Hi, we're going for a tender from a regional emergency services authority. They want a folding six-rotor camera drone that rides in a vehicle locker and is in the air minutes after the crew stops. Plan on 500 a year. It should measure 850 mm across opposite motors, carry 0.9 kg of camera and gimbal, and stay up 18 minutes with that on board. They already own 22.2 V chargers, and their charging plan allows 610 W in the hover. Take-off mass must stay under 6 kg. Folded, with the propellers off if need be, it has to fit a space 650 x 600 x 450 mm. Folding, unfolding and fitting propellers must need no tools.

Their gimbal hooks onto two round 10 mm rails at 70 mm centres, needs 280 mm of free height under them, and must look ahead past the landing gear. They take off from grass and gravel, in dry weather only. The acceptance test pulls each motor upward with 41 N, twice full thrust. They also want it to survive three times its take-off weight landing on one end of the gear. It has to hold position by satellite, show two position lights at the rear, and let one person cut the battery off by hand in one move. Their own workshop does the repairs, so spares must swap between aircraft and go on with ordinary hand tools.

We're a normal small-aircraft and machine shop: sheet metal, routing, milling, turning, printing, welding and assembly. Outside we have suppliers for castings, forgings, extrusions, mouldings, composites, springs, rubber, coatings, circuit boards and the usual drives and radio gear.

**Design reasoning**

## What the numbers ask for

My mass budget is 3.9 kg ready to fly, 4.8 kg with the camera. With aluminium tubes and a battery tray I expect nearer 4.3 and 5.2 kg, still to be weighed, so I size the structure at 5.2 kg.

- Hover: 5.2 / 6 = 0.87 kg per rotor.
- Acceptance pull: 41 N at 326 mm from the fold = 13.4 N m.
- Hard landing: 3 x 5.2 x 9.81 = 153 N on one skid end.

## Layout

Six rotors on an 850 mm circle stand 425 mm apart, so 336 mm propellers pass with 89 mm between tips.

| Choice | Taken | Alternative, and why it loses |
|---|---|---|
| Arms | Fold down | Folding up makes lift open the joint: 13.4 N m / 11.5 mm = 1,160 N on the latch. Plug-in arms give the crew 18 motor contacts to make. |
| Hub | Two plates, 35 mm apart | One 3 mm plate, bent over the 26 mm width of a hinge, sees 13,400 / 39 = 340 MPa, far beyond laminate. |
| Propeller | 336 mm | 406 mm also fits, with 19 mm between tips, and needs 17 % less ideal power, but takes a fifth more torque for the same thrust: at 2.1 kg about 0.6 N m, all of the motor's peak. |
| Landing gear | Fixed | Folding legs add joints, and the camera needs the height anyway. |

The pivots lie 356.5 mm above the floor. The corner arms (288 mm to the motor) hang plumb. The side arms (326 mm) are too long for that and come to rest on the skids after 75 degrees.

## A hinge that lift closes

Two milled cheeks stand between the hub plates, and two side plates on the arm embrace them. Lift turns the arm about a pivot pin and presses a stop spacer, 10.5 mm above it, into a cradle in each cheek. At the acceptance pull that is 13.4 / 0.0105 = 1,280 N, or 640 N per cheek. A 3 mm radius in a 3.3 mm cradle gives about 220 MPa of contact pressure. On a flat face it would be about 720 MPa and would dent.

The latch then carries only the arm's weight and landing shocks: at rest 0.2 kg x 9.81 x 326 / 11.5 = about 56 N. It is a sprung 4 mm bar that drops into a notch in each side plate. The notch's upper flank stands 0.33 mm clear, so thrust never reaches the bar. Two knobs draw it back 6 mm, which clears the plate's tail by 1 mm.

The hub plates take the moment as push and pull: 13.4 / 0.035 = 380 N. Over four screws in the 1.5 mm upper plate that is 21 MPa of bearing. The lower plate is 3 mm because gear, battery and rails hang from it.

## Arms and rotors

The arms are 20 x 0.8 mm tube. At full thrust (20.6 N) a long one bends 20.6 x 293³ / (3 x 71,700 x 2,230) = 1.1 mm. A 16 mm tube would bend twice that. A peg in each clamp half sets reach and roll, so a spare tube needs no alignment. At the root the peg holes lie on the neutral plane of bending.

The motors are bought 350 rpm/V outrunners without gearing, rated 0.4 N m, 0.6 peak. With a thrust coefficient of 0.11 and 60 % rotor efficiency, hover takes about 0.2 N m at 4,200 rpm, and 2.1 kg of thrust about 0.5 N m. The propellers screw on by hand, and their own drag tightens them.

## Camera ahead, battery behind

The rails reach forward so that the camera hangs about 253 mm ahead of centre. The tubes bend 0.3 mm under 0.9 kg; their rubber grommets add to that. The 1.4 kg pack sits 62 mm behind centre. These two alone leave the balance (0.9 x 253 - 1.4 x 62) / 5.2 = 27 mm forward, so the front rotors carry about 11 % more.

## Materials and processes at 500 a year

| Pieces | Material | Process, and what it asks |
|---|---|---|
| Hub, rail, motor and mount plates | Phenolic laminate | Routed; rounded inside corners |
| Arm, leg, skid tubes, rails | Aluminium 7075-T6 | Sawn; arm tubes cross-drilled in a jig |
| Cheeks | Aluminium 6061-T6 | Milled, anodised |
| Side plates | Aluminium 6061-T6 | Laser cut; notch milled, pin holes reamed |
| Standoffs, spacers, knobs | Aluminium 6061-T6 | Turned |
| Pivot pin | Steel 42CrMo4, quenched and tempered | Turned from treated bar, blackened; greased in its cheeks |
| Latch bar | Brass C360 | Turned; runs dry in aluminium |
| Clamps, tees, hangers, leg brackets | PA6-GF30 | Injection moulded with draft; brackets then bored and drilled |
| Battery tray | Aluminium 5052-H32 | Laser cut, bent at 2 mm inside radius |
| Latch springs | Stainless 304 | Coiled, open hooks |
| Skid sleeves, end caps | Foam; EPDM | Turned; moulded |
| Distribution board | FR4 | Etched, placed |

The leg brackets are to change, as the check below shows. Carbon plate would be stiffer, but laminate insulates under the electronics and does not screen the receiver. Carbon tube would be lighter. Aluminium takes clamps and cross holes without splitting, and a dent shows at inspection. One clamp half serves 48 places, 24,000 a year, which justifies its mould.

## Power and leads

A 10 Ah, 25C pack gives up to 250 A. Six drives at 15 A plus 1 A for electronics make 91 A; at 22 A each they make 133 A, through a 150 A plug. That plug is the isolator. Each motor's three leads loop at the hub, pass under the pivot and run through the tube between rubber bushes. Exchanging the outer two reverses alternate rotors, so the controllers are all alike, and the motors differ only in the hand of their propeller thread. The satellite receiver and compass sit on the rail plate, away from the heavy currents.

## Building and repairing it

Each arm is built whole on the bench and screwed to the lower plate. Gear brackets, tray, speed controllers and board follow, then the upper plate closes the hub. Rails, landing gear, propellers and battery come last. Frame screws need 2 and 2.5 mm keys and a 5.5 mm socket; the small hanger screws need a screwdriver.

## Check against the brief

| Target | Verdict |
|---|---|
| 850 mm across motors | Met: 849.5 mm as drawn |
| 0.9 kg payload | Met on paper: 6 x 2.1 kg of thrust for 5.2 kg; thrust to be measured |
| 18 min, 610 W | Missed at 5.2 kg: 319 W ideal / 0.46 (rotor 60 %, motor and controller 77 %) = about 690 W, and 82 % of 222 Wh lasts 16 min. Even the 4.8 kg budget gives about 615 W and just under 18 min. 406 mm propellers would bring 5.2 kg to about 570 W and are the first remedy to try. At full thrust they would take all of the motor's peak torque, so a stronger motor, its mass and the blades' clearance while the arms fold have to be worked out with them |
| 22.2 V | Met: six cells at 3.7 V |
| Under 6 kg | Met on paper as drawn: 4.8 kg budget, 5.2 kg expected. The new leg brackets and any stronger motors must fit in the 0.8 kg left; to be weighed with them and all leads |
| Locker 650 x 600 x 450 | Met: 568 x 503 x 395 mm, propellers off |
| No tools to fold or fit propellers | Met: latch knobs and propellers are worked by hand |
| In the air within minutes | Not shown yet: unfolding, six propellers, camera and battery plug have to be timed with a crew |
| Rails 10 mm at 70 mm; 280 mm free | Met ahead of the battery: 313 mm under the hangers, 302 mm under the satellite receiver's lead |
| View ahead | Met: the camera hangs 253 mm ahead of centre, level with the skids' front ends; a wide view steeply down can catch the skid tips |
| Grass and gravel, dry weather | Foam skids; to be tested. Motors and hub are open, so no rain |
| 41 N pull | Pivot pin met on paper, root clamps not yet shown; to be tested. With 3.9 mm between the middles of side plate and cheek, the pivot pin's 4 mm waist sees 640 x 3.9 / 6.3 = about 400 MPa, or 640 x 6.4 / 6.3 = 650 MPa if the cheek bears only at its inner edge. Brass would yield at about 310; the pin's quenched and tempered 42CrMo4 yields at about 900. The outer root clamp takes 41 x 314.5 / 18 = about 720 N: the strength of its nylon, and the bolts' grip once it has crept, must be worked out before release |
| Three times weight on one end | Missed on paper. The skid holds, even when struck at its tip: 153 x 167 / 58 = 440 MPa against 503. The near leg puts up to 34 N m into its nylon bracket, a likely failure, and on into the 3 mm lower plate: over the bracket's 40 mm width that is 34,000 / 60 = 570 MPa, far beyond laminate. Each leg needs an aluminium bracket held by both hub plates; its room and mass have to be worked out, the nylon tees checked for up to 153 x 185 = 28 N m from the skid, and the landing then tested |
| Satellite hold, two rear lights | Hold to be flight tested. Lights met: they sit on the rear faces of the rear legs, which would hide them from straight behind if they sat in front |
| Battery off in one move | Met: one plug |
| Hand-tool repair, common spares | Met, but reaching an arm's lead plugs means lifting the upper plate: 28 screws, and those that the new leg brackets add. Each front arm also has one lower screw above a rail, which must be drawn forward first |

One hazard and one trade-off remain. The main supply has no fuse, because a blown one would drop the aircraft. A short could still start a fire, so the battery must be unplugged for stowage and repair, as is usual on such aircraft. In use the hazard stays open: the authority has to be asked whether it takes an unfused supply, and if not, the battery lead needs a fuse that carries the 133 A peak. And with all six arms right down the blades can cross, so the propellers come off for stowage, which the brief allows.

The model that follows still has the nylon leg brackets and the 336 mm propellers. Brackets that hold the landing and propellers that meet the flight time must be in it before I release it.

design.py (build123d, millimetres) builds the pieces and their assembly, and ends with product, the parts list, where each made piece names the folder of its shop programs. Its other words: bodies: what moves as one, the first standing still; joins: how the copies of a body hold; joints: a tree, each at 0 in the pose drawn; after: joints that move first; holds_by: the pair that keeps a setting, or hand, or load; stops: copies that meet at the end of a range; springs: their two ends; cables: drawn only; order: each copy with the way it comes from, and how far; show: about six seconds of the product at work; yearly: how many are made in a year; spec: the ratings, loads, sizes and flows of such a product; drives: what moves each axis; tools: tool points with their payload; balances: it walks, flies, swims or balances. Part 1 of 2:

FILE: design.py
"""Folding carbon hexacopter, 850 mm wheelbase. The nose, with the rails and the satellite puck, points to +y."""
import math

from build123d import *


# Materials
CARBON = "phenolic laminate"
CARBON_TUBE = "aluminium 7075-T6"
NYLON = "PA6-GF30"
ALLOY, SHEET_ALLOY, BRASS = "aluminium 6061-T6", "aluminium 5052-H32", "brass C360"
PIN_STEEL = "steel 42CrMo4+QT"

# Fasteners
M3, M3_PITCH, M3_CLEAR, M3_CLOSE = 3, 0.5, 3.4, 3.2
TAPPING_D, TAPPING_L, TAPPING_PILOT, TAPPING_CLEAR = 2.2, 9.5, 1.75, 2.5

# Hub
HUB_L, HUB_W, HUB_GAP = 245, 180, 35
LOWER_T, UPPER_T = 3, 1.5
LOWER_Z = 336
DECK_Z = LOWER_Z + LOWER_T
UPPER_Z = DECK_Z + HUB_GAP
TOP_Z = UPPER_Z + UPPER_T
PIVOT_Z = DECK_Z + HUB_GAP / 2
HUB_SHOULDER, HUB_CORNER, HUB_NOSE = (81, 95), (67, 114), 42
POST_D, POST_X, POST_Y, POST_TAP = 5.5, 17, 115, 8
INNER_R = 2.2  # inside corners of routed and milled outlines

# Arms
WHEELBASE, ARM_COUNT, RISE = 850, 6, 3
SIDE_PIVOT, CORNER_PIVOT = 100, 138
TUBE_D, TUBE_WALL, TUBE_START = 20, 1, 8.5  # wall of skids and rails
ARM_WALL = LEG_WALL = 0.8
BUSH_D, BUSH_BORE, BUSH_L, BUSH_LIP = 18.8, 15, 6, 0.8
CLAMP_L, CLAMP_H, CLAMP_T, CLAMP_SPLIT, BOLT_SPAN, BOLT_L = 32, 13.5, 6, 0.3, 26, 40
PEG_D, PEG_HOLE = 3, 3.1  # a peg in each saddle sets the tube's reach and the motor's roll
ROOT_CLAMPS = (11.5, 29.5)
BOLT_SIDES = (1, 1, -1, -1, -1, 1)  # the side of each arm on which the root bolts' heads lie
MOUNT_SPAN = 50
MOTOR_PLATE_T, MOUNT_PLATE_T, MOUNT_W = 2, 1.5, 35
LEAD_SLOT, LEAD_SLOT_X, LINER_T = (17, 7), 32.5, 0.8

# Folding hinge, about its pivot: x outward, y along the pivot
SIDE_T, SIDE_END, TAIL_R = 2, 33, 14.5
CHEEK_T, CHEEK_Y, NOSE_R = 5, 8.1, 7.2
CHEEK_FEET, FOOT_W, FOOT_TAP = (-23, -43), 9, 8
CHEEK_SPACER_AT, CHEEK_SPIGOT_L = (-37, 2), 4
PIVOT_D, PIN_TAP = 6, 7
SPIGOT_D, SPIGOT_L, SPIGOT_PLAY, SHOULDER_EDGE = 4.5, 1.8, 0.03, 0.2  # pins and spacers stand in reamed holes
CLAMP_DRAW = 0.15  # the pins' shoulders stand back by this on each side, so that the root clamps squeeze the tube before the side plates seat
PIN_HALF = CLAMP_H - CLAMP_DRAW
WAIST_D, WAIST_L = 4, 11  # of pivot pin and latch bar, where the springs hook on
STOP_D, STOP_Z = 6, 10.5
LATCH_D, LATCH_X, LATCH_TRAVEL = 4, -11.5, 6
LATCH_HALF, LATCH_STUB, COLLAR_D, COLLAR_PLAY = 18, 5.5, 11, 0.2  # wide collars keep the bar from cocking
NOTCH_END, NOTCH_FLANKS = LATCH_X + 0.3, (-2.05, 2.3)  # the lower flank holds the arm up; the upper stands clear, so the stop takes all thrust
NOTCH_LEAD, NOTCH_FLARE = 1.3, 20  # depth and angle of the lead-in
RELIEF = (2.3, 1)  # diameter and width of the latch bar's thread relief
KNOB_D, KNOB_L, KNOB_TAP = 7, 9, LATCH_STUB + 1
SPRING_D, SPRING_WIRE, SPRING_Y, SPRING_FREE, SPRING_COILS = 5.2, 0.5, 2.75, 13.4, 9
HOOK_MOUTH = 3.2  # from tip to coil: the spring ends in two open hooks, mouths down, which snap over the waists from above
SPRING_L = WAIST_D - LATCH_X  # inside the hooks, which reach round the far sides of both waists
RUN_PLAY = 0.06

# Motor: 3510 outrunner, 12 slots, 14 poles, four M3 on a 25 mm circle
MOTOR_D, MOTOR_H, MOTOR_PCD, MOTOR_PCD_SMALL = 41.5, 21, 25, 19
BASE_D, BASE_H, BEARING_TUBE_D = 36, 4.5, 12
STATOR_D, STATOR_Z, STATOR_H, SLOTS, POLES, AIR_GAP = 35, 6.2, 10, 12, 14, 0.3
SHAFT_D, BEARING_D, BEARING_W = 4, 9, 4  # 684ZZ
STUD_D, STUD_PITCH, STUD_L, STUD_PLAY = 6, 1, 16, 0.02  # M6 propeller stud, plain where it centres the hub

# Propeller, 336 across with a pitch of about 130. Rows: radius, leading edge y and z, trailing edge y and z, thickness
PROP_HUB_D, PROP_HUB_H, BLADE_Z, BLADE_EDGE, CAMBER = 19, 8, 4, 0.5, 0.035
BLADE = [(4, 6, 0, -6, 0, 4), (11, 8, 0.8, -10, -0.8, 4), (19, 10.3, 2.2, -15.6, -3.6, 3.6), (29, 11.8, 2.9, -20, -6.8, 3.2),
         (42, 12.2, 2.8, -21.6, -8.2, 2.8), (58, 11.6, 2.3, -19.8, -7.1, 2.5), (78, 10.6, 1.6, -17, -5.6, 2.2),
         (100, 9.4, 0.8, -14.4, -4.4, 2), (122, 8.2, 0.1, -12, -3.5, 1.8), (141, 7.2, -0.4, -10, -3, 1.6),
         (155, 6.4, -0.7, -8.6, -2.7, 1.4), (164, 5.6, -1, -7.4, -2.6, 1.3), (168, 3.4, -1.3, -5, -2.4, 1.2)]
PROP_ANGLES = (-77, -17, 24, -85, -16, 12)
DOME_D, DOME_H, DOME_TAP = 17, 12, 9  # depth of thread

# Landing gear
LEG_D, LEG_Y, SPLAY = 16, 65, 18
LEG_SHOULDER = 1.5  # width of the ledges on which a leg's ends stand
SKID_D, SKID_L, SKID_X = 10, 500, 176
SLEEVE_D, SLEEVE_L, SLEEVE_Y, SLEEVE_RIBS = 20, 92, 190, 6
SLEEVE_GROOVE = (0.8, 2)  # deep, wide
SKID_Z = SLEEVE_D / 2
LEG_X = SKID_X - (LOWER_Z - SKID_Z) * math.tan(math.radians(SPLAY))
TEE_L, TEE_H, TEE_WALL, TEE_SEAT, TEE_BOLT, TEE_EAR = 36, 34, 2.5, 8, (12.5, 12.5), 4
TEE_RELIEF = (0.3, 14)  # deep, long: the leg's seat stands clear beside the bolts, which so draw the halves onto both leg and skid
SOCKET_L, SOCKET_SEAT, SOCKET_WALL, FLANGE_T = 36, 5.5, 2.4, 4.5
FLANGE_BOLTS = ((-18, 0), (8, 14.5), (8, -14.5))
PINCH_AT, PINCH_SLIT, PINCH_EAR = (13.5, 0, -30), 2, 4.2
LEG_L = (LOWER_Z - SKID_Z) / math.cos(math.radians(SPLAY)) - TEE_SEAT - SOCKET_SEAT
CAP_D, CAP_L, CAP_END = 13, 12, 3
PUSH_BORE = SKID_D - 0.3  # caps and sleeves are stretched over their tubes

# Payload rails: 10 mm tube for gimbal hooks
RAIL_D, RAIL_L, RAIL_X, RAIL_FRONT, RAIL_DROP = 10, 330, 35, 312, 14
RAIL_Z = LOWER_Z - RAIL_DROP
HANGER_W, HANGER_T, HANGER_SCREWS, HANGER_TAP = 18, 6, 13, 8.6
GROMMET_D, GROMMET_BORE = 13, 9.5  # squeezed between hanger and rail
HUB_HANGERS = (44, 110)  # rear pair
TRAY_W, TRAY_L, TRAY_T, TRAY_Y, TRAY_HANGERS = 89, 98, 1.5, 253, 90

# Electrics
VOLTS, MOTOR_KV, PEAK_AMPS = 22.2, 350, 22
PAD_T = 1
CONTROLLER, CONTROLLER_Y = (32, 45, 18), -2
PLUG_BAY, RECEIVER_PLUG_L, MOTOR_PLUG_L = (24, 8, 9), 16, 28
T_PLUG_SIZE, T_PLUG_AT, T_PLUG_TURN = (13, 22, 7), (21, -64), 20
POWER_UNIT, POWER_UNIT_Y = (38, 48, 10), 79
PUCK_D, PUCK_H, PUCK_Y = 46, 10, 278
LAMP, LAMP_Y = (25, 25, 7), 109
RECEIVER, RECEIVER_Y = (24, 40, 11), 70
ESC, ESC_R, ESC_PAIR = (36, 22, 8), 70, (13.5, -68)
PHASE_PLUG, PHASE_PLUG_IN, PHASE_PLUG_Z = (12, 12, 5.2), 4, 4.6
TIE_W, TIE_T, TIE_BITE = 2.5, 1, 0.02
LEG_LAMP, LEG_LAMP_AT, LEG_TIE_AT = (13, 6, 64), 165, 178
BOARD_W, BOARD_T, BOARD_CORNER, BOARD_HOLES, BOARD_LIFT = 60, 1.6, 2, 50, 5
BOARD_Z = DECK_Z + BOARD_LIFT
BOARD_TOP = BOARD_Z + BOARD_T
XT30, XT30_PITCH, XT30_BASE, XT30_NOSE, XT30_H = (10.2, 5.2), 5, 4.5, 5, 14  # Amass XT30: section, poles, socket's base and nose, mated height
XT30_PIN_HOLE, SUPPLY_BEND = 1.8, 9  # holes for its pins, and the radius of a speed controller's supply leads
LAMP_SOCKET, LAMP_SOCKET_L, LAMP_PLUG_L, LAMP_BARB = (8, 6), 8, 11, 0.4
BATTERY, BATTERY_Y = (52, 168, 70), -62
CUSHION_T = 3
STRAP_W, STRAP_T, STRAPS = 16, 1, (-32, -92)
QS8, QS8_PITCH, QS8_FLANGE, QS8_BOLTS = (26, 13), 13, (46, 15, 3), 37  # QS8: section, poles, the panel socket's flange and its holes
QS8_BOSS, QS8_BODY, QS8_NOSE, QS8_GRIP, QS8_Y = 6, 26, 12, 24, -164

# Battery tray, bent from sheet and hung under the hub on self-clinching standoffs
BED_W, BED_T, BED_BEND_R, BED_TAIL = 56, 2, 2, -177
BED_STOPS = [BATTERY_Y + s * (BATTERY[1] / 2 + CUSHION_T) for s in (1, -1)]  # the faces that the pack and its cushion lie between
BED_LIP, BED_CORNER = 15, 3  # depth of both stops, radius of the corners
BED_POST_X, BED_POST_YS, CLINCH_D, CLINCH_L = 22, (0, -108), 4.2, 10
BED_WINDOWS, BED_WINDOW_W = ((-2, 28), (-62, 40)), 28  # middle and length
BED_Z = LOWER_Z - CLINCH_L

UP = (Align.CENTER, Align.CENTER, Align.MIN)
DOWN = (Align.CENTER, Align.CENTER, Align.MAX)
SIDES = (1, -1)
CORNERS = [(sx, sy) for sx in SIDES for sy in SIDES]


def polar(r, degrees):
    return r * math.cos(math.radians(degrees)), r * math.sin(math.radians(degrees))


def flat(place):
    """A place seen from above, for a sketch."""
    x = place.x_axis.direction
    return Pos(place.position.X, place.position.Y) * Rot(0, 0, math.degrees(math.atan2(x.Y, x.X)))


# Where the arms lie
AZIMUTHS = [360 / ARM_COUNT * k for k in range(ARM_COUNT)]
LONG_ARMS = (0, 3)
PIVOTS = [SIDE_PIVOT if k in LONG_ARMS else CORNER_PIVOT for k in range(ARM_COUNT)]
MOTOR_Z = CLAMP_H + MOTOR_PLATE_T
REACHES = [round((WHEELBASE / 2 - r + MOTOR_Z * math.sin(math.radians(RISE))) / math.cos(math.radians(RISE))) for r in PIVOTS]
HINGES = [Rot(0, 0, a) * Pos(r, 0, PIVOT_Z) for a, r in zip(AZIMUTHS, PIVOTS)]
ARMS = [hinge * Rot(0, -RISE, 0) for hinge in HINGES]
MOUNTS = [arm * Pos(reach, 0, 0) for arm, reach in zip(ARMS, REACHES)]
MOTORS = [mount * Pos(0, 0, MOTOR_Z) for mount in MOUNTS]
ROTORS = [motor * Rot(0, 0, angle - a) for motor, angle, a in zip(MOTORS, PROP_ANGLES, AZIMUTHS)]
MOUNT_BOLTS = [(sx * MOUNT_SPAN / 2, sy * BOLT_SPAN / 2) for sx, sy in CORNERS]
ROOT_BOLTS = [(u, s * BOLT_SPAN / 2) for u in ROOT_CLAMPS for s in SIDES]
PIN_HOLES = [(0, 0), (0, STOP_Z)]
MOTOR_SCREWS = [polar(MOTOR_PCD / 2, 45 + 90 * k) for k in range(4)]
CHEEK_SCREWS = [(x, s * (CHEEK_Y + CHEEK_T / 2)) for s in SIDES for x in CHEEK_FEET]
FOOT_HOLES = [flat(hinge * Pos(x, y)) for hinge in HINGES for x, y in CHEEK_SCREWS]
POSTS = [(sx * POST_X, sy * POST_Y) for sx, sy in CORNERS]

# Where the gear and the rails lie. A leg's z runs up along its tube, its x outward.
LEG_TOPS = [Rot(0, 0, turn) * Pos(LEG_X, y, LOWER_Z) for turn in (0, 180) for y in (LEG_Y, -LEG_Y)]
BRACKETS = [top * Rot(0, -SPLAY, 0) for top in LEG_TOPS]
FEET = [bracket * Pos(0, 0, -SOCKET_SEAT - LEG_L - TEE_SEAT) for bracket in BRACKETS]
TEES = [foot * Rot(0, 0, 90) for foot in FEET]
SKIDS = [Pos(s * SKID_X, 0, SKID_Z) * Rot(-90, 0, 0) for s in SIDES]
RAILS = [Pos(s * RAIL_X, RAIL_FRONT - RAIL_L / 2, RAIL_Z) * Rot(-90, 0, 0) for s in SIDES]
HANGER_YS = (*HUB_HANGERS, TRAY_Y - TRAY_HANGERS / 2, TRAY_Y + TRAY_HANGERS / 2)
HANGERS = [Pos(s * RAIL_X, y, RAIL_Z) * Rot(90, 0, 0) for y in HANGER_YS for s in SIDES]
HANGER_HOLES = [(s * RAIL_X + t * HANGER_SCREWS / 2, y) for y in HANGER_YS for s in SIDES for t in SIDES]

# Where the electrics lie. A speed controller's x runs from its supply end to its phase end; the list follows the arms.
ESC_SECTORS = {0: -30, 1: 30, 2: 150, 3: 210}
ESCS = [*(Rot(0, 0, a) * Pos(ESC_R, 0, DECK_Z) for a in ESC_SECTORS.values()),
        *(Pos(s * ESC_PAIR[0], ESC_PAIR[1], DECK_Z) * Rot(0, 0, -90) for s in (-1, 1))]
ESC_TIE_X = (-7, -7, -7, -7, -8, 8)
# Each one's supply leads rise, arch over and come down into a socket on the board
SUPPLY_SOCKETS = [esc * Pos(-ESC[0] / 2 - 3 * SUPPLY_BEND, 0, BOARD_TOP - DECK_Z) * Rot(0, 0, 90) for esc in ESCS]
PHASE_SOCKET = Pos(ESC[0] / 2 - PHASE_PLUG_IN, 0, PHASE_PLUG_Z)
BOARD_POSTS = [(sx * BOARD_HOLES / 2, sy * BOARD_HOLES / 2) for sx, sy in CORNERS]
LEG_LAMPS = [Pos(s * SKID_X, -LEG_Y, SKID_Z) * Rot(0, -s * SPLAY, 0) * Rot(0, 0, 180) for s in SIDES]  # y points to the tail, where the lamps must be seen
BED_POSTS = [(s * BED_POST_X, y) for y in BED_POST_YS for s in SIDES]
BATTERY_TOP = BED_Z - CUSHION_T
BATTERY_SOCKET = Pos(0, QS8_Y, BED_Z - BED_LIP + BED_T)
WIRE_HOLE_D, WIRE_HOLE_X, GATE_HOLE_Y = 20, 35, 90
LAMP_HOLE = (41, -50)
LAMP_SOCKETS = [Pos(s * LAMP_HOLE[0], LAMP_HOLE[1], DECK_Z) * Rot(0, 0, 90 - 90 * s) for s in SIDES]  # key and minus inboard on both sides
T_PLUG = Pos(*T_PLUG_AT, TOP_Z) * Rot(0, 0, T_PLUG_TURN)


# ---------------------------------------------------------------- carbon plates

def hub_outline():
    """The barrel outline that both centre plates share."""
    with BuildSketch() as outline:
        with BuildLine():
            ThreePointArc((HUB_SHOULDER[0], -HUB_SHOULDER[1]), (HUB_W / 2, 0), HUB_SHOULDER)
            for s in SIDES:
                ThreePointArc((HUB_SHOULDER[0], s * HUB_SHOULDER[1]), (HUB_CORNER[0], s * HUB_CORNER[1]), (HUB_NOSE, s * HUB_L / 2))
                Line((HUB_NOSE, s * HUB_L / 2), (0, s * HUB_L / 2))
            Line((0, HUB_L / 2), (0, -HUB_L / 2))
        make_face()
        mirror(about=Plane.YZ)
    return outline.sketch


def make_lower_plate():
    notch_x, notch_w = -CLAMP_L / 2 - 1, 2 * (CLAMP_H + SIDE_T) + 9
    with BuildPart() as plate:
        with BuildSketch():
            add(hub_outline())
            # The side plates of a folded arm pass through these notches
            with Locations(*[flat(hinge * Pos(notch_x, 0)) for hinge in HINGES]):
                RectangleRounded(notch_w, notch_w, INNER_R, align=(Align.MIN, Align.CENTER), mode=Mode.SUBTRACT)
            # Windows at the nose
            with Locations(*[(s * 22, 80) for s in SIDES]):
                SlotOverall(38, 9, rotation=90, mode=Mode.SUBTRACT)
            with Locations((0, 72)):
                RectangleRounded(22, 32, 5, mode=Mode.SUBTRACT)
            # Lightening holes between the cheeks
            with Locations(*[flat(hinge * Pos(sum(CHEEK_FEET) / 2, 0)) for hinge in HINGES]):
                SlotOverall(22, 10, mode=Mode.SUBTRACT)
            with Locations(*[(s * 60, -38 + 76 * t) for s in SIDES for t in (0, 1)]):
                Circle(7, mode=Mode.SUBTRACT)
            # Cut-outs for the lamp sockets and slots for the cable ties
            with Locations(*[flat(at) for at in LAMP_SOCKETS]):
                RectangleRounded(LAMP_SOCKET[0] + 0.2, LAMP_SOCKET[1] + 0.2, 1.3, mode=Mode.SUBTRACT)
            with Locations(*[flat(esc * Pos(x, s * (ESC[1] + TIE_T) / 2)) for esc, x in zip(ESCS, ESC_TIE_X) for s in SIDES]):
                SlotOverall(TIE_W + 3.5, 3, mode=Mode.SUBTRACT)
        extrude(amount=LOWER_T)
        with Locations(*FOOT_HOLES, *POSTS, *BOARD_POSTS, *BED_POSTS, *[flat(top * Pos(*at)) for top in LEG_TOPS for at in FLANGE_BOLTS]):
            Hole(M3_CLEAR / 2)
        with Locations(*HANGER_HOLES[:8]):
            Hole(TAPPING_CLEAR / 2)
    return plate.part


def make_upper_plate():
    with BuildPart() as plate:
        with BuildSketch():
            add(hub_outline())
            with Locations(*[(s * WIRE_HOLE_X, 0) for s in SIDES]):
                Circle(WIRE_HOLE_D / 2, mode=Mode.SUBTRACT)
            with Locations(*[flat(hinge * Pos(-28, 0)) for k, hinge in enumerate(HINGES) if k not in LONG_ARMS]):
                SlotOverall(16, 12, mode=Mode.SUBTRACT)
            with Locations(*[flat(HINGES[k] * Pos(-29, 0)) for k in LONG_ARMS]):
                SlotOverall(20, 8, mode=Mode.SUBTRACT)
            with Locations(*[(sx * 33, sy * 109) for sx, sy in CORNERS], *[(s * 35, 34) for s in SIDES]):
                SlotOverall(20, 3, mode=Mode.SUBTRACT)
            with Locations(*[(sx * x, sy * 28) for sx, sy in CORNERS for x in (60, 68, 76)]):
                SlotOverall(16, 4, rotation=90, mode=Mode.SUBTRACT)
            with Locations(*[(s * x, -48) for s in SIDES for x in (38, 46)]):
                SlotOverall(58, 4, rotation=90, mode=Mode.SUBTRACT)
            with Locations((0, -GATE_HOLE_Y)):
                SlotOverall(30, 12, mode=Mode.SUBTRACT)
        extrude(amount=UPPER_T)
        with Locations(*FOOT_HOLES, *POSTS):
            Hole(M3_CLEAR / 2)
    return plate.part


def make_rail_plate():
    rays = {0: (12, 36), 22.5: (16, 39), 45: (10, 50), 67.5: (16, 46), 90: (12, 42)}  # angle: from, to
    with BuildPart() as plate:
        with BuildSketch():
            RectangleRounded(TRAY_W, TRAY_L, 2)
            for k in range(16):
                angle = 22.5 * k
                start, end = rays[min(angle % 180, 180 - angle % 180)]
                with Locations(polar((start + end) / 2, angle)):
                    SlotOverall(end - start, 2.5, rotation=angle, mode=Mode.SUBTRACT)
        extrude(amount=TRAY_T)
        with Locations(*[(x, y - TRAY_Y) for x, y in HANGER_HOLES[8:]]):
            Hole(TAPPING_CLEAR / 2)
    return plate.part


def mount_outline(inner, outer):
    """A plate across both motor clamps, with bowed ends."""
    with BuildSketch() as outline:
        with BuildLine():
            ThreePointArc((outer - 4, -MOUNT_W / 2), (outer, 0), (outer - 4, MOUNT_W / 2))
            Line((outer - 4, MOUNT_W / 2), (inner + 4, MOUNT_W / 2))
            ThreePointArc((inner + 4, MOUNT_W / 2), (inner, 0), (inner + 4, -MOUNT_W / 2))
            Line((inner + 4, -MOUNT_W / 2), (outer - 4, -MOUNT_W / 2))
        make_face()
        fillet(outline.vertices(), 3)
    return outline.sketch


def make_motor_plate():
    with BuildPart() as plate:
        with BuildSketch() as sketch:
            add(mount_outline(-35, 39))
            Circle(MOTOR_D / 2 + 1)
            fillet([v for v in sketch.vertices() if abs(v.X) < MOTOR_D / 2 and abs(abs(v.Y) - MOUNT_W / 2) < 0.01], 8)
            Circle(4.5, mode=Mode.SUBTRACT)
            # The phase leads come up through this slot
            with Locations((LEAD_SLOT_X, 0)):
                SlotOverall(*LEAD_SLOT, rotation=90, mode=Mode.SUBTRACT)
        extrude(amount=MOTOR_PLATE_T)
        # Eight motor holes: four on a 25 mm and four on a 19 mm circle
        with Locations(*MOUNT_BOLTS, *MOTOR_SCREWS, *[polar(MOTOR_PCD_SMALL / 2, 90 * k) for k in range(4)]):
            Hole(M3_CLEAR / 2)
    return plate.part


def make_mount_plate():
    with BuildPart() as plate:
        with BuildSketch():
            add(mount_outline(-34, 34))
            with Locations(*[(0, s * 13.5) for s in SIDES]):
                SlotOverall(36, 3, mode=Mode.SUBTRACT)
            with Locations(*[(sx * 13, sy * 6) for sx, sy in CORNERS]):
                SlotOverall(12, 7, mode=Mode.SUBTRACT)
            with Locations(*[(0, s * 7) for s in SIDES]):
                SlotOverall(8, 4, mode=Mode.SUBTRACT)
        extrude(amount=MOUNT_PLATE_T)
        with Locations(*MOUNT_BOLTS):
            Hole(M3_CLEAR / 2)
    return plate.part


# ---------------------------------------------------------------- tubes

def tube(d, wall, length):
    with BuildPart() as piece:
        with BuildSketch():
            Circle(d / 2)
            Circle(d / 2 - wall, mode=Mode.SUBTRACT)
        extrude(amount=length)
    return piece.part


def arm_tube_length(k):
    return REACHES[k] + (MOUNT_SPAN + CLAMP_T) / 2 - TUBE_START


def peg_holes(k):
    """Cross holes for the clamps' pegs, each with its z along the hole. At the root they lie in the neutral plane of the lift's bending."""
    return [*(Pos(0, 0, u - TUBE_START) * Rot(90, 0, 0) for u in ROOT_CLAMPS),
            *(Pos(0, 0, REACHES[k] + s * MOUNT_SPAN / 2 - TUBE_START) * Rot(0, 90, 0) for s in SIDES)]


def arm_tube(k):
    with BuildPart() as piece:
        add(tube(TUBE_D, ARM_WALL, arm_tube_length(k)))
        with Locations(*peg_holes(k)):
            Cylinder(PEG_HOLE / 2, 2 * TUBE_D, mode=Mode.SUBTRACT)
    return piece.part


def make_long_arm_tube():
    return arm_tube(0)


def make_short_arm_tube():
    return arm_tube(1)


def make_leg_tube():
    return tube(LEG_D, LEG_WALL, LEG_L)


def make_skid_tube():
    return tube(SKID_D, TUBE_WALL, SKID_L)


def make_rail():
    return tube(RAIL_D, TUBE_WALL, RAIL_L)


def make_tube_clamp():
    """Half a clamp for 20 mm tube: the tube lies along x, the bolts along z."""
    with BuildPart() as clamp:
        with BuildSketch(Plane.XY.offset(CLAMP_SPLIT)):
            RectangleRounded(CLAMP_T, CLAMP_L, 0.8)
        extrude(amount=CLAMP_H - CLAMP_SPLIT, taper=0.6)
        Cylinder(TUBE_D / 2, 2 * CLAMP_T, rotation=(0, 90, 0), mode=Mode.SUBTRACT)
        with Locations((0, 0, TUBE_D / 2 - ARM_WALL)):
            Cone(PEG_D / 2 - 0.05, PEG_D / 2, 2 * ARM_WALL, align=UP)
        with Locations(*[(0, s * BOLT_SPAN / 2, 0) for s in SIDES]):
            Cone(1.55, M3_CLEAR / 2, CLAMP_H, align=UP, mode=Mode.SUBTRACT)
        # Cored from the back for even walls
        with Locations(*[(0, s * 8.2, CLAMP_H) for s in SIDES]):
            Hole(1.5, depth=4)
    return clamp.part


# ---------------------------------------------------------------- folding hinge

def make_hinge_cheek():
    """Stands between the centre plates. The cradle above the nose stops the raised arm, the underside the folded one."""
    top, rear, front = HUB_GAP / 2, CHEEK_FEET[1] - FOOT_W / 2, CHEEK_FEET[0] + FOOT_W / 2
    gap = (CHEEK_FEET[1] + FOOT_W / 2, CHEEK_FEET[0] - FOOT_W / 2)
    under = -(ROOT_CLAMPS[0] - CLAMP_T / 2)
    # The cradle is a little wider than the stop spacer, which so bears on a face and not on a line
    cradle_r = STOP_Z - NOSE_R
    cradle = Vector(polar(STOP_Z, 90 + RISE)[0] - STOP_D / 2 + cradle_r, STOP_Z)
    floor, back, brim = (cradle + Vector(polar(cradle_r, a)) for a in (270, 180, 145))
    with BuildPart() as cheek:
        with BuildSketch() as sketch:
            with BuildLine():
                Polyline(brim, (brim.X, 14), (-8, top), (gap[1], top), (gap[1] - 2, 10), (gap[0] + 2, 10), (gap[0], top), (rear, top), (rear, 8), (rear + 6, 3),
                         (rear + 6, -3), (rear, -8), (rear, -top), (gap[0], -top), (gap[0] + 2, -10), (gap[1] - 2, -10), (gap[1], -top), (front, -top),
                         (front, under), (-7, under), (-5.5, -NOSE_R), (0, -NOSE_R))
                ThreePointArc((0, -NOSE_R), (NOSE_R, 0), (0, NOSE_R))
                Line((0, NOSE_R), floor)
                ThreePointArc(floor, back, brim)
            make_face()
            inside = [(gap[0] + 2, 10), (gap[1] - 2, 10), (gap[0] + 2, -10), (gap[1] - 2, -10), (front, under), (-5.5, -NOSE_R), (rear + 6, 3), (rear + 6, -3)]
            fillet([v for v in sketch.vertices() if any(math.dist((v.X, v.Y), p) < 0.01 for p in inside)], INNER_R)
            with Locations((LATCH_X - LATCH_TRAVEL / 2, 0)):
                SlotCenterToCenter(LATCH_TRAVEL, LATCH_D, mode=Mode.SUBTRACT)
            with Locations((gap[1], 0)):
                Circle(4.5, mode=Mode.SUBTRACT)
        extrude(amount=CHEEK_T / 2, both=True, dir=(0, 0, 1))
        Hole(PIVOT_D / 2)
        with Locations(CHEEK_SPACER_AT):
            Hole(SPIGOT_D / 2)
        for s in SIDES:
            with Locations(*[Pos(x, s * top, 0) * Rot(-s * 90, 0, 0) for x in CHEEK_FEET]):
                Hole(M3 / 2, depth=FOOT_TAP)
    return cheek.part


def notch_outline(stock=0):
    """Points round the latch notch: in along the lower flank, round the end, and out along the upper one."""
    low, high, run = NOTCH_FLANKS[0] + stock, NOTCH_FLANKS[1] - stock, 3
    throat, flare = NOTCH_LEAD - TAIL_R, run * math.tan(math.radians(NOTCH_FLARE))
    points = [(throat - run, low - flare), (throat, low), (NOTCH_END, low), (NOTCH_END + (high - low) / 2, (low + high) / 2),
              (NOTCH_END, high), (throat, high), (throat - run, high + flare)]
    return [Vector(p).rotate(Axis.Z, -RISE) for p in points]


def make_side_plate(notch_stock=0):
    """Swings with the arm. The latch bar drops into the notch of its round tail."""
    half = CLAMP_L / 2
    lean = math.degrees(math.acos(TAIL_R / math.hypot(7, half)) + math.atan2(half, 7))
    tail, notch = polar(TAIL_R, lean), notch_outline(notch_stock)
    with BuildPart() as plate:
        with BuildSketch() as sketch:
            with BuildLine():
                ThreePointArc(tail, (-TAIL_R, 0), (tail[0], -tail[1]))
                Polyline((tail[0], -tail[1]), (7, -half), (SIDE_END, -half), (SIDE_END, half), (7, half), tail)
            make_face()
            fillet(sketch.vertices().group_by(Axis.X)[-1], 2)
            with BuildLine():
                Polyline(*notch[4:], *notch[:3])
                ThreePointArc(*notch[2:5])
            make_face(mode=Mode.SUBTRACT)
            with Locations((sum(ROOT_CLAMPS) / 2, 0)):
                RectangleRounded(11, 20, INNER_R, mode=Mode.SUBTRACT)
        extrude(amount=SIDE_T / 2, both=True)
        with Locations(*PIN_HOLES):
            Hole(SPIGOT_D / 2)
        with Locations(*ROOT_BOLTS):
            Hole(M3_CLOSE / 2)
    return plate.part


def turned(half_section):
    """A solid of revolution about z from (radius, z) points."""
    with BuildPart() as piece:
        with BuildSketch(Plane.XZ):
            Polygon(*half_section, align=None)
        revolve(axis=Axis.Z)
    return piece.part


def both_ways(half):
    """A half section from the middle to one end, completed for the other end."""
    return [*half, (0, half[-1][1]), (0, -half[-1][1]), *[(r, -z) for r, z in reversed(half)]]


def tapped_pin(half, depth=PIN_TAP):
    with BuildPart() as pin:
        add(turned(both_ways(half)))
        for s in SIDES:
            with Locations(Pos(0, 0, s * half[-1][1]) * Rot(90 - s * 90, 0, 0)):
                Cylinder(M3 / 2, depth, align=DOWN, mode=Mode.SUBTRACT)
    return pin.part


def rod_end(d, z):
    return [(d / 2, z - 0.3), (d / 2 - 0.3, z)]


def spigot_end(d, z, length):
    """A shoulder at z, and beyond it the spigot that stands in a reamed hole."""
    r = (SPIGOT_D - SPIGOT_PLAY) / 2
    return [(d / 2, z - SHOULDER_EDGE), (d / 2 - SHOULDER_EDGE, z), (r, z), *rod_end(2 * r, z + length)]


def make_pivot_pin():
    """Stands in the side plates; turns in the cheeks. The springs hook round its waist."""
    d = PIVOT_D - RUN_PLAY
    return tapped_pin([(WAIST_D / 2, WAIST_L / 2), (d / 2, WAIST_L / 2), *spigot_end(d, PIN_HALF, SPIGOT_L)])


def make_stop_spacer():
    return tapped_pin(spigot_end(STOP_D, PIN_HALF, SPIGOT_L))


def make_cheek_spacer():
    """Holds the two cheeks of a hinge in line and at their distance."""
    return tapped_pin(spigot_end(STOP_D, CHEEK_Y, CHEEK_SPIGOT_L))


def make_standoff():
    return tapped_pin(rod_end(POST_D, HUB_GAP / 2), POST_TAP)


def make_latch_bar():
    r, collar, stub = (LATCH_D - RUN_PLAY) / 2, CHEEK_Y - COLLAR_PLAY, LATCH_HALF + RELIEF[1]
    return turned(both_ways([(WAIST_D / 2, WAIST_L / 2), (COLLAR_D / 2, WAIST_L / 2), (COLLAR_D / 2, collar), (r, collar), (r, LATCH_HALF),
                             (RELIEF[0] / 2, LATCH_HALF), (RELIEF[0] / 2, stub), (M3 / 2, stub), *rod_end(M3, LATCH_HALF + LATCH_STUB)]))


def make_latch_knob():
    """Knurled on its rim, and screwed against the bar's shoulder with thread lock."""
    with BuildPart() as knob:
        Cylinder(KNOB_D / 2, KNOB_L, align=UP)
        chamfer(knob.edges().filter_by(GeomType.CIRCLE), 0.4)
        Cylinder(M3 / 2, KNOB_TAP, align=UP, mode=Mode.SUBTRACT)
    return knob.part


def make_latch_spring():
    return tube(SPRING_D, SPRING_WIRE, SPRING_L)


# ---------------------------------------------------------------- bought: self-tightening carbon propeller

def camber_line(row, hand, lift=0):
    """Points from the leading to the trailing edge: on the camber line, or on the upper (lift 1) or lower face (-1)."""
    r, lead_y, lead_z, trail_y, trail_z, thick = row
    bow = CAMBER * (lead_y - trail_y) * min(1, (r - BLADE[0][0]) / 20)
    points = []
    for t in (0, 0.06, 0.18, 0.35, 0.55, 0.78, 1):
        depth = BLADE_EDGE + (thick - BLADE_EDGE) * 2.6 * math.sqrt(t) * (1 - t)
        points.append(Vector(r, hand * (lead_y + (trail_y - lead_y) * t), BLADE_Z + lead_z + (trail_z - lead_z) * t + 4 * bow * t * (1 - t) + lift * depth / 2))
    return points


def blade_curve(points):
    return Edge.make_spline(points, parameters=[0, 0.1, 0.22, 0.38, 0.57, 0.79, 1])


def blade_section(row, hand):
    upper, lower = camber_line(row, hand, 1), camber_line(row, hand, -1)
    return Face(Wire([blade_curve(upper), Edge.make_line(upper[-1], lower[-1]), blade_curve(lower), Edge.make_line(lower[0], upper[0])]))


def propeller(hand):
    """hand 1 turns anticlockwise seen from above, -1 clockwise."""
    r = PROP_HUB_D / 2
    with BuildPart() as blade:
        loft([blade_section(row, hand) for row in BLADE])
    with BuildPart() as prop:
        add(turned([(0, 0), (r - 0.1, 0), (r, BLADE_Z), (r - 0.1, PROP_HUB_H), (0, PROP_HUB_H)]))
        with PolarLocations(0, 2):
            add(blade.part)
        Hole((STUD_D + STUD_PLAY) / 2)
    return prop.part


def make_propeller_ccw():
    return propeller(1)


def make_propeller_cw():
    return propeller(-1)


def make_dome_nut():
    """The propeller's threaded hub, bonded to the blades: they screw it on by hand, and their drag keeps it tight.
    Silver with a right-hand M6 on the anticlockwise rotors, black with a left-hand one on the others."""
    r = DOME_D / 2
    with BuildPart() as nut:
        with BuildSketch(Plane.XZ):
            with BuildLine():
                Polyline((0, DOME_H), (0, 0), (r - 0.4, 0), (r, 0.4), (r, DOME_H - r))
                RadiusArc((r, DOME_H - r), (0, DOME_H), -r)
            make_face()
        revolve(axis=Axis.Z)
        Cylinder(STUD_D / 2, DOME_TAP, align=UP, mode=Mode.SUBTRACT)
    return nut.part


# ---------------------------------------------------------------- landing gear and rails

def make_leg_bracket(machined=True):
    """A slit socket for 16 mm tube along -z, under a flange that lies at the splay angle."""
    seat = Plane(Rot(0, SPLAY, 0))
    r = LEG_D / 2 + SOCKET_WALL
    with BuildPart() as cutter:
        with BuildSketch():
            Rectangle(24, PINCH_SLIT, align=(Align.MIN, Align.CENTER))
        extrude(amount=-SOCKET_L - 1, taper=-0.6)
        split(bisect_by=seat.offset(-2), keep=Keep.BOTTOM)
    slit = cutter.part
    with BuildPart() as bracket:
        # Flange
        with BuildSketch(Plane.XY.offset(-14)) as pad:
            Polygon((-22, -5.5), (-9, -9), (2, -20), (13, -20), (19, -6), (19, 6), (13, 20), (2, 20), (-9, 9), (-22, 5.5), align=None)
            fillet(pad.vertices(), 4)
            Circle(r + 1.5)
        extrude(amount=24, taper=-1)
        split(bisect_by=seat.offset(-FLANGE_T), keep=Keep.TOP)
        # Socket and pinch ears
        with BuildSketch(Plane.XY.offset(-SOCKET_L)):
            Circle(r)
            Rectangle(PINCH_AT[0] + 4, 2 * PINCH_EAR - 0.2, align=(Align.MIN, Align.CENTER))
        extrude(amount=SOCKET_L + 8, taper=-0.6)
        split(bisect_by=seat, keep=Keep.BOTTOM)
        with Locations((0, 0, -SOCKET_SEAT)):
            if machined:
                Cylinder(LEG_D / 2, SOCKET_L, align=DOWN, mode=Mode.SUBTRACT)
            else:
                Cone(LEG_D / 2 - 0.1, LEG_D / 2 - 0.5, SOCKET_L, align=DOWN, mode=Mode.SUBTRACT)
            Cone(LEG_D / 2 - LEG_SHOULDER, LEG_D / 2 - LEG_SHOULDER + 0.3, 12, align=UP, mode=Mode.SUBTRACT)
        with Locations((0, 0, -SOCKET_L)):
            Cone(LEG_D / 2 + 0.5, LEG_D / 2 - 0.5, 1.5, align=UP, mode=Mode.SUBTRACT)
        add(slit, mode=Mode.SUBTRACT)
        if machined:
            with Locations(Pos(PINCH_AT) * Rot(90, 0, 0)):
                Cylinder(M3_CLEAR / 2, 4 * PINCH_EAR, mode=Mode.SUBTRACT)
            with Locations(*[seat.location * Pos(*at) for at in FLANGE_BOLTS]):
                Cylinder(M3_CLEAR / 2, FLANGE_T, align=DOWN, mode=Mode.SUBTRACT)
    return bracket.part


def tee_bores():
    """The room for the skid, and for the leg down to its shoulder."""
    leg, skid = LEG_D / 2, SKID_D / 2
    with BuildPart() as bores:
        Cylinder(skid, TEE_L, rotation=(0, 90, 0))
        with BuildSketch():
            Polygon((0, 0), (skid - 1, 0), (leg - LEG_SHOULDER, TEE_SEAT), (leg + TEE_RELIEF[0], TEE_SEAT), (leg, TEE_SEAT + TEE_RELIEF[1]),
                    (leg, TEE_H), (0, TEE_H), align=None)
        revolve(axis=Axis.Y)
    return bores.part


def make_tee_half():
    """Two of these, bolted face to face, grip the skid (along x) and the leg (along y)."""
    leg, skid = LEG_D / 2, SKID_D / 2
    with BuildPart() as tee:
        Cylinder(skid + TEE_WALL, TEE_L, rotation=(0, 90, 0))
        with BuildSketch():
            Polygon((0, 0), (skid + 1.5, 0), (leg + TEE_WALL, TEE_SEAT - 1), (leg + TEE_WALL, TEE_H), (0, TEE_H), align=None)
        revolve(axis=Axis.Y)
        with BuildSketch():
            with Locations((0, TEE_BOLT[1])):
                SlotCenterToCenter(2 * TEE_BOLT[0], 8)
        extrude(amount=TEE_EAR, taper=2)
        split(bisect_by=Plane.XY.offset(CLAMP_SPLIT))
        add(tee_bores(), mode=Mode.SUBTRACT)
        with Locations(*[(s * TEE_BOLT[0], TEE_BOLT[1], TEE_EAR) for s in SIDES]):
            Hole(M3_CLOSE / 2)
            Cone(3, 3.2, 8, align=UP, mode=Mode.SUBTRACT)
    return tee.part


def make_skid_sleeve():
    with BuildPart() as sleeve:
        add(tube(SLEEVE_D, (SLEEVE_D - PUSH_BORE) / 2, SLEEVE_L))
        with BuildSketch(Plane.XZ):
            with Locations(*[(SLEEVE_D / 2, SLEEVE_L * k / SLEEVE_RIBS) for k in range(1, SLEEVE_RIBS)]):
                Rectangle(2 * SLEEVE_GROOVE[0], SLEEVE_GROOVE[1])
        revolve(axis=Axis.Z, mode=Mode.SUBTRACT)
    return sleeve.part


def make_end_cap():
    """Pushed over a 10 mm tube, whose end lies at z = 0."""
    r, mouth = CAP_D / 2, CAP_END - CAP_L
    return turned([(0, 0), (PUSH_BORE / 2, 0), (PUSH_BORE / 2, mouth), (r - 0.3, mouth), (r - 0.2, -0.5), (r + 0.2, 0), (r, CAP_END - 0.7), (r - 0.7, CAP_END), (0, CAP_END)])


def make_rail_hanger():
    """The rail lies along z; the flat back at +y is screwed under a plate."""
    with BuildPart() as hanger:
        with BuildSketch():
            Circle(HANGER_W / 2)
            Rectangle(HANGER_W, RAIL_DROP, align=(Align.CENTER, Align.MIN))
            Circle(GROMMET_D / 2, mode=Mode.SUBTRACT)
            with Locations((0, RAIL_DROP - 4)):
                SlotOverall(6.5, 3.5, mode=Mode.SUBTRACT)
        extrude(amount=HANGER_T / 2, both=True, taper=0.6)
        with Locations(*[Pos(s * HANGER_SCREWS / 2, RAIL_DROP, 0) * Rot(-90, 0, 0) for s in SIDES]):
            Hole(TAPPING_PILOT / 2, depth=HANGER_TAP)
    return hanger.part


def bed_cutouts(socket_y):
    """Strap notches, windows and the holes for standoffs and socket."""
    with BuildSketch() as cutouts:
        with Locations(*[(s * BED_W / 2, y) for s in SIDES for y in STRAPS]):
            RectangleRounded(BED_W - BATTERY[0], STRAP_W + 4, 1.5)
        for y, length in BED_WINDOWS:
            with Locations((0, y)):
                RectangleRounded(BED_WINDOW_W, length, 6)
        with Locations(*BED_POSTS):
            Circle(CLINCH_D / 2)
        with Locations((0, socket_y)):
            RectangleRounded(QS8[0] + 0.6, QS8[1] + 0.6, 2)
        with Locations(*[(s * QS8_BOLTS / 2, socket_y) for s in SIDES]):
            Circle(M3_CLEAR / 2)
    return cutouts.sketch


def make_battery_tray():
    """Smooth underneath, where the pack lies between two bent stops. The rear one steps out again and carries the socket.
    The straps pass over the tray, clear of the hub."""
    (front, rear), step = BED_STOPS, BED_T - BED_LIP
    outside = [(front + BED_T, BED_T), (rear - BED_T, BED_T), (rear, -BED_LIP)]
    inside = [(front, 0), (rear, 0), (rear - BED_T, step)]
    with BuildPart() as tray:
        with BuildSketch(Plane.YZ) as section:
            Polygon((front, -BED_LIP), (front + BED_T, -BED_LIP), *outside[:2], inside[2], (BED_TAIL, step), (BED_TAIL, -BED_LIP), outside[2], inside[1], inside[0], align=None)
            for corners, radius in ((outside, BED_BEND_R + BED_T), (inside, BED_BEND_R)):
                fillet([v for v in section.vertices() if any(math.dist((v.X, v.Y), p) < 0.01 for p in corners)], radius)
        extrude(amount=BED_W / 2, both=True)
        fillet(tray.edges().filter_by(Axis.Z).group_by(Axis.Y)[0] + tray.edges().filter_by(Axis.Y).filter_by_position(Axis.Y, front, front + BED_T), BED_CORNER)
        extrude(bed_cutouts(QS8_Y), amount=BED_LIP, both=True, mode=Mode.SUBTRACT)
    return tray.part


def make_distribution_board():
    with BuildPart() as board:
        with BuildSketch() as sketch:
            Rectangle(BOARD_W, BOARD_W)
            chamfer(sketch.vertices(), BOARD_CORNER)
        extrude(amount=BOARD_T)
        with Locations(*BOARD_POSTS):
            Hole(M3_CLOSE / 2)
        with Locations(*[flat(at * Pos(s * XT30_PITCH / 2, 0)) for at in SUPPLY_SOCKETS for s in SIDES]):
            Hole(XT30_PIN_HOLE / 2)
    return board.part


# ---------------------------------------------------------------- bought: motor

def make_motor_base():
    top = STATOR_Z + STATOR_H
    with BuildPart() as base:
        add(turned([(BEARING_D / 2, 0), (BASE_D / 2 - 1.5, 0), (BASE_D / 2, 1.5), (BASE_D / 2, BASE_H), (BEARING_TUBE_D / 2 + 1, BASE_H),
                    (BEARING_TUBE_D / 2 + 1, STATOR_Z), (BEARING_TUBE_D / 2, STATOR_Z), (BEARING_TUBE_D / 2, top), (BEARING_D / 2, top),
                    (BEARING_D / 2, top - BEARING_W), (3.5, top - BEARING_W), (3.5, 1.5 + BEARING_W), (BEARING_D / 2, 1.5 + BEARING_W)]))
        with Locations(*[(x, y, BASE_H) for x, y in MOTOR_SCREWS]):
            Hole(M3 / 2)
        with PolarLocations(12.5, 3, start_angle=90, angular_range=270):
            Cylinder(3.2, BASE_H, align=UP, mode=Mode.SUBTRACT)
    return base.part


def make_motor_bearing():
    return tube(BEARING_D, (BEARING_D - SHAFT_D - 0.04) / 2, BEARING_W)


def make_motor_stator():
    """Twelve wound teeth."""
    with BuildPart() as stator:
        with BuildSketch(Plane.XY.offset(STATOR_Z)):
            Circle(STATOR_D / 2)
            Circle(STATOR_D / 2 - 1.2, mode=Mode.SUBTRACT)
            with PolarLocations(STATOR_D / 2, SLOTS, start_angle=180 / SLOTS):
                Rectangle(4, 1.8, mode=Mode.SUBTRACT)
            with PolarLocations(12, SLOTS):
                Rectangle(9.6, 2.4)
            Circle(8.5)
            Circle(BEARING_TUBE_D / 2, mode=Mode.SUBTRACT)
        extrude(amount=STATOR_H)
        with BuildSketch(Plane.XY.offset(STATOR_Z - 1.2)):
            with PolarLocations(12.4, SLOTS):
                Trapezoid(6.8, 6.6, 79, rotation=90)
        extrude(amount=STATOR_H + 2.4)
    return stator.part


def make_motor_bell():
    """Bell, flux ring with its magnets, shaft and propeller stud."""
    r, rim, magnet = MOTOR_D / 2, MOTOR_H - 3, STATOR_D / 2 + AIR_GAP
    with BuildPart() as bell:
        add(turned([(0, 0.4), (3, 0.4), (3, 1.4), (SHAFT_D / 2, 1.4), (SHAFT_D / 2, STATOR_Z + STATOR_H + 0.1), (2.8, STATOR_Z + STATOR_H + 0.1), (2.8, rim),
                    (9, MOTOR_H - 2), (r - 1.1, rim - 0.3), (r - 1.1, BASE_H + 0.7), (r, BASE_H + 0.7), (r, rim), (r - 1.5, rim + 1.2),
                    (PROP_HUB_D / 2, MOTOR_H), (0, MOTOR_H)]))
        with BuildSketch(Plane.XY.offset(rim - 1)):
            with PolarLocations(14.4, 6):
                Trapezoid(12, 6.6, 62, rotation=90)
        extrude(amount=5, mode=Mode.SUBTRACT)
        with BuildSketch(Plane.XY.offset(STATOR_Z)):
            with PolarLocations(magnet, POLES):
                Rectangle(r - 0.9 - magnet, 6, align=(Align.MIN, Align.CENTER))
        extrude(amount=STATOR_H)
        with Locations((0, 0, MOTOR_H)):
            Cylinder(STUD_D / 2, STUD_L, align=UP)
    return bell.part


# ---------------------------------------------------------------- bought: electrics

def case(size, corner, edge=0.8):
    with BuildPart() as box:
        with BuildSketch():
            RectangleRounded(size[0], size[1], corner)
        extrude(amount=size[2])
        if edge:
            chamfer(box.edges().group_by(Axis.Z)[-1], edge)
    return box.part


def make_flight_controller():
    with BuildPart() as unit:
        add(case(CONTROLLER, 2))
        with Locations(*[(sx * PLUG_BAY[0] / 4, sy * CONTROLLER[1] / 2, 4) for sx, sy in CORNERS]):
            Box(PLUG_BAY[0] / 2 - 1, PLUG_BAY[1], PLUG_BAY[2], align=UP, mode=Mode.SUBTRACT)
        # The seam round the waisted cover that is let into its top
        with BuildSketch(Plane.XY.offset(CONTROLLER[2])):
            for inset, mode in ((2, Mode.ADD), (2.5, Mode.SUBTRACT)):
                x, y = CONTROLLER[0] / 2 - inset, CONTROLLER[1] / 2 - inset
                Polygon((x, -y), (x - 1.5, 0), (x, y), (-x, y), (1.5 - x, 0), (-x, -y), align=None, mode=mode)
        extrude(amount=-0.5, mode=Mode.SUBTRACT)
    return unit.part


def servo_plugs(length):
    """A row of four three-pin plugs, pushed in along -y."""
    with BuildPart() as plugs:
        Box(PLUG_BAY[0] / 2 - 0.96, length, PLUG_BAY[2], align=(Align.CENTER, Align.MIN, Align.MIN))
        with Locations((0, length, PLUG_BAY[2])):
            with GridLocations(2.75, 1, 3, 1):
                Box(0.4, 2 * length - PLUG_BAY[1], 1, mode=Mode.SUBTRACT)
    return plugs.part


def make_power_unit():
    w, l, h = POWER_UNIT
    with BuildPart() as unit:
        add(case(POWER_UNIT, 2.5, 1.2))
        with Locations((0, 0, h)):
            Box(w - 8, l - 8, 0.6, mode=Mode.SUBTRACT)
    return unit.part


def make_satellite_puck():
    r = PUCK_D / 2
    with BuildPart() as puck:
        with BuildSketch(Plane.XZ):
            with BuildLine():
                # The groove is the seam between base and cap
                Polyline((0, PUCK_H), (0, 0), (r - 3, 0), (r, 2.5), (r, 3), (r - 0.5, 3), (r - 0.5, 3.5), (r, 3.5), (r, 4.5))
                EllipticalCenterArc((0, 4.5), r, PUCK_H - 4.5, start_angle=0, arc_size=90)
            make_face()
        revolve(axis=Axis.Z)
        with Locations((0, -r, 3.2)):
            Cylinder(2.8, 8, rotation=(90, 0, 0))
    return puck.part


def make_status_lamp():
    with BuildPart() as lamp:
        add(case(LAMP, 2))
        with Locations((0, LAMP[1] / 2, LAMP[2] / 2)):
            Box(8, 3, 3, mode=Mode.SUBTRACT)
    return lamp.part


def make_speed_controller():
    with BuildPart() as esc:
        Box(*ESC, align=UP)
        fillet(esc.edges().filter_by(Axis.X), 2)
        with Locations(PHASE_SOCKET):
            add(make_phase_plug(0), mode=Mode.SUBTRACT)
    return esc.part


def make_phase_plug(grip=0.04):
    """Three poles, pushed in along -x. The bevel on one side is its key."""
    length, width, height = PHASE_PLUG
    with BuildPart() as plug:
        with BuildSketch(Plane.YZ) as section:
            Rectangle(width + grip, height)
            chamfer(section.vertices().group_by(Axis.X)[-1], 1.5)
        extrude(amount=length)
    return plug.part


def keyed(size, inset=0):
    """A two-pole plug's section. The bevels at its minus end are the key."""
    with BuildSketch() as section:
        Rectangle(size[0] - 2 * inset, size[1] - 2 * inset)
        chamfer(section.vertices().group_by(Axis.X)[0], size[1] / 4 - inset / 2)
    return section.sketch


def make_supply_socket():
    with BuildPart() as socket:
        extrude(keyed(XT30), amount=XT30_BASE)
        extrude(keyed(XT30, 0.6), amount=XT30_BASE + XT30_NOSE)
    return socket.part


def make_supply_plug():
    with BuildPart() as plug:
        extrude(keyed(XT30), amount=XT30_H - XT30_BASE)
        extrude(keyed(XT30, 0.6), amount=XT30_NOSE, mode=Mode.SUBTRACT)
    return plug.part

def make_lamp_socket():
    """Snaps into the lower plate from above, with its mouth downward."""
    w, t = LAMP_SOCKET
    with BuildPart() as socket:
        add(case((w + 2, t + 2, 1.5), 1.5, 0))
        with BuildSketch():
            RectangleRounded(w, t, 1.2)
        extrude(amount=-LAMP_SOCKET_L)
        with BuildSketch(Plane.XZ):
            Polygon((-w / 2 - 0.1 - LAMP_BARB, -LOWER_T), (-w / 2, -LOWER_T - 2), (w / 2, -LOWER_T - 2), (w / 2 + 0.1 + LAMP_BARB, -LOWER_T), align=None)
        extrude(amount=1.5, both=True)
        with BuildSketch(Plane.XY.offset(-LAMP_SOCKET_L)):
            add(keyed(LAMP_SOCKET, 0.8))
        extrude(amount=LAMP_SOCKET_L - LOWER_T, mode=Mode.SUBTRACT)
    return socket.part


def make_lamp_plug():
    with BuildPart() as plug:
        extrude(keyed(LAMP_SOCKET, 0.8), amount=-LAMP_PLUG_L)
    return plug.part


def make_battery_socket():
    """Its flange lies on the battery tray; the mouth points down."""
    with BuildPart() as socket:
        add(case(QS8_FLANGE, 3, 0))
        with BuildSketch(Plane.XY.offset(QS8_BOSS)):
            RectangleRounded(*QS8, 2)
        extrude(amount=-QS8_BOSS - QS8_BODY)
        with BuildSketch(Plane.XY.offset(-QS8_BODY)):
            add(keyed(QS8, 1.5))
        extrude(amount=QS8_NOSE, mode=Mode.SUBTRACT)
        with Locations(*[(s * QS8_BOLTS / 2, 0) for s in SIDES]):
            Hole(M3_CLOSE / 2)
    return socket.part


def make_battery_plug():
    with BuildPart() as plug:
        extrude(keyed(QS8, 1.5), amount=QS8_NOSE)
        with BuildSketch():
            RectangleRounded(*QS8, 2)
        extrude(amount=-QS8_GRIP)
    return plug.part


def make_leg_lamp():
    with BuildPart() as lamp:
        with BuildSketch():
            SlotOverall(*LEG_LAMP[:2])
        extrude(amount=LEG_LAMP[2] / 2, both=True)
        fillet(lamp.edges().group_by(Axis.Z)[0] + lamp.edges().group_by(Axis.Z)[-1], 1.5)
    return lamp.part


def make_battery():
    with BuildPart() as pack:
        Box(*BATTERY, align=DOWN)
        fillet(pack.edges().filter_by(Axis.Y), 3)
    return pack.part


def make_battery_cushion():
    """Lines the tray's underside and both its stops."""
    with BuildPart() as cushion:
        Box(BATTERY[0], BED_STOPS[0] - BED_STOPS[1], BED_LIP - BED_T - BED_BEND_R, align=DOWN)
        fillet(cushion.edges().filter_by(Axis.X).group_by(Axis.Z)[-1], BED_BEND_R)
        with Locations((0, 0, -CUSHION_T)):
            Box(*BATTERY, align=DOWN, mode=Mode.SUBTRACT)
    return cushion.part


def band(width, height, corner, thick, depth):
    """A closed strap or tie round a width x height section, along z."""
    with BuildPart() as loop:
        with BuildSketch():
            RectangleRounded(width + 2 * thick, height + 2 * thick, corner + thick)
            Rectangle(width, height, mode=Mode.SUBTRACT)
        extrude(amount=depth / 2, both=True)
    return loop.part


def make_leg_tie():
    """Drawn tight round the leg and the lamp that lies against it."""
    w, t = LEG_LAMP[:2]
    x, y = (w - t) / 2, (LEG_D + t) / 2
    lean = math.degrees(math.atan2(y, x) - math.acos((LEG_D - t) / 2 / math.hypot(x, y)))
    with BuildPart() as tie:
        with BuildSketch():
            for grow, mode in ((TIE_T, Mode.ADD), (-TIE_BITE, Mode.SUBTRACT)):
                on_leg, on_lamp = polar(LEG_D / 2 + grow, lean), Vector(x, y) + Vector(polar(t / 2 + grow, lean))
                with BuildLine():
                    RadiusArc((0, -LEG_D / 2 - grow), on_leg, -LEG_D / 2 - grow)
                    Line(on_leg, on_lamp)
                    RadiusArc(on_lamp, (x, y + t / 2 + grow), -t / 2 - grow)
                    Line((x, y + t / 2 + grow), (0, y + t / 2 + grow))
                    mirror(about=Plane.YZ)
                make_face(mode=mode)
        extrude(amount=TIE_W / 2, both=True)
    return tie.part


def rubber_grommet(bore, hole, wall):
    half, lip = wall / 2, hole / 2 + 1
    return turned([(bore / 2, -half - 1.5), (lip - 0.5, -half - 1.5), (lip, -half), (hole / 2, -half), (hole / 2, half), (lip, half), (lip - 0.5, half + 1.5), (bore / 2, half + 1.5)])


def make_lead_bush():
    """Lines an end of an arm tube, whose edge would chafe the phase leads."""
    bore, r, lip = BUSH_BORE / 2, BUSH_D / 2, TUBE_D / 2 - 0.5
    return turned([(bore + 0.6, -BUSH_LIP), (lip, -BUSH_LIP), (lip, 0), (r, 0), (r, BUSH_L - 1), (r - 0.6, BUSH_L), (bore, BUSH_L), (bore, 0)])


def make_slot_grommet():
    """Lines the motor plate's slot, whose edge would chafe the phase leads."""
    length, width = LEAD_SLOT
    with BuildPart() as grommet:
        with BuildSketch():
            SlotOverall(length, width, rotation=90)
        extrude(amount=MOTOR_PLATE_T)
        with BuildSketch(Plane.XY.offset(-LINER_T), Plane.XY.offset(MOTOR_PLATE_T)):
            SlotOverall(length + 2 * LINER_T, width + 2 * LINER_T, rotation=90)
        extrude(amount=LINER_T)
        with BuildSketch():
            SlotOverall(length - 2 * LINER_T, width - 2 * LINER_T, rotation=90)
        extrude(amount=2 * MOTOR_PLATE_T, both=True, mode=Mode.SUBTRACT)
    return grommet.part


def make_board_spacer():
    with BuildPart() as spacer:
        with BuildSketch():
            RegularPolygon(2.75, 6, major_radius=False)
            Circle(M3 / 2, mode=Mode.SUBTRACT)
        extrude(amount=BOARD_LIFT)
    return spacer.part


# ---------------------------------------------------------------- bought: fasteners

def screw(head, length, key, key_z):
    with BuildPart() as piece:
        add(turned([(0, -length), (M3 / 2 - 0.35, -length), (M3 / 2, 0.35 - length), (M3 / 2, 0), *head, (0, head[-1][1])]))
        with BuildSketch(Plane.XY.offset(key_z)):
            RegularPolygon(key / 2, 6, major_radius=False)
        extrude(amount=3, mode=Mode.SUBTRACT)
    return piece.part


def cap_screw(length):
    return screw([(2.75, 0), (2.75, 2.7), (2.5, 3)], length, 2.5, 1.35)


def button_screw(length):
    return screw([(2.85, 0), (2.85, 0.25), (2.6, 0.66), (1.3, 1.65)], length, 2, 0.66)


def make_tapping_screw():
    r = TAPPING_D / 2
    return turned([(0, -TAPPING_L), (0.2, -TAPPING_L), (r, 1.76 - TAPPING_L), (r, 0), (2.1, 0), (2.1, 1.06), (1.4, 1.83), (0, 1.83)])


def make_lock_nut():
    with BuildPart() as nut:
        with BuildSketch():
            RegularPolygon(2.75, 6, major_radius=False)
        extrude(amount=2.4)
        with Locations((0, 0, 2.4)):
            Cone(2.6, 2.2, 1.6, align=UP)
        Hole(M3 / 2)
    return nut.part


FLIP = Rot(180, 0, 0)
ACROSS = {1: Rot(-90, 0, 0), -1: Rot(90, 0, 0)}  # turns z to +y or -y
UPRIGHT = Rot(90, 0, 0)  # stands a flat piece in the x-z plane

if __name__ == "__main__":
    clamp, cheek, side_plate, lock_nut = make_tube_clamp(), make_hinge_cheek(), make_side_plate(), make_lock_nut()
    long_tube, short_tube, motor_plate, mount_plate = make_long_arm_tube(), make_short_arm_tube(), make_motor_plate(), make_mount_plate()
    pivot_pin, stop_spacer, latch_bar, knob, spring = make_pivot_pin(), make_stop_spacer(), make_latch_bar(), make_latch_knob(), make_latch_spring()
    base, bearing, stator, bell = make_motor_base(), make_motor_bearing(), make_motor_stator(), make_motor_bell()
    prop_cw, prop_ccw, dome = make_propeller_cw(), make_propeller_ccw(), make_dome_nut()
    bracket, leg_tube, tee_half, skid_tube, sleeve, cap = make_leg_bracket(), make_leg_tube(), make_tee_half(), make_skid_tube(), make_skid_sleeve(), make_end_cap()
    rail, hanger, grommet, standoff, spacer = make_rail(), make_rail_hanger(), rubber_grommet(GROMMET_BORE, GROMMET_D, HANGER_T), make_standoff(), make_board_spacer()
    bolt, pinch_bolt, short_screw, frame_screw, long_screw = cap_screw(BOLT_L), cap_screw(14), button_screw(6), button_screw(8), button_screw(16)
    tapping_screw, esc, leg_lamp, leg_tie = make_tapping_screw(), make_speed_controller(), make_leg_lamp(), make_leg_tie()
    receiver_plugs, motor_plugs = servo_plugs(RECEIVER_PLUG_L), servo_plugs(MOTOR_PLUG_L)
    pad = case((22, 22, PAD_T), 1, 0)
    esc_tie = band(ESC[1], ESC[2] + LOWER_T, 0.5, TIE_T, TIE_W)
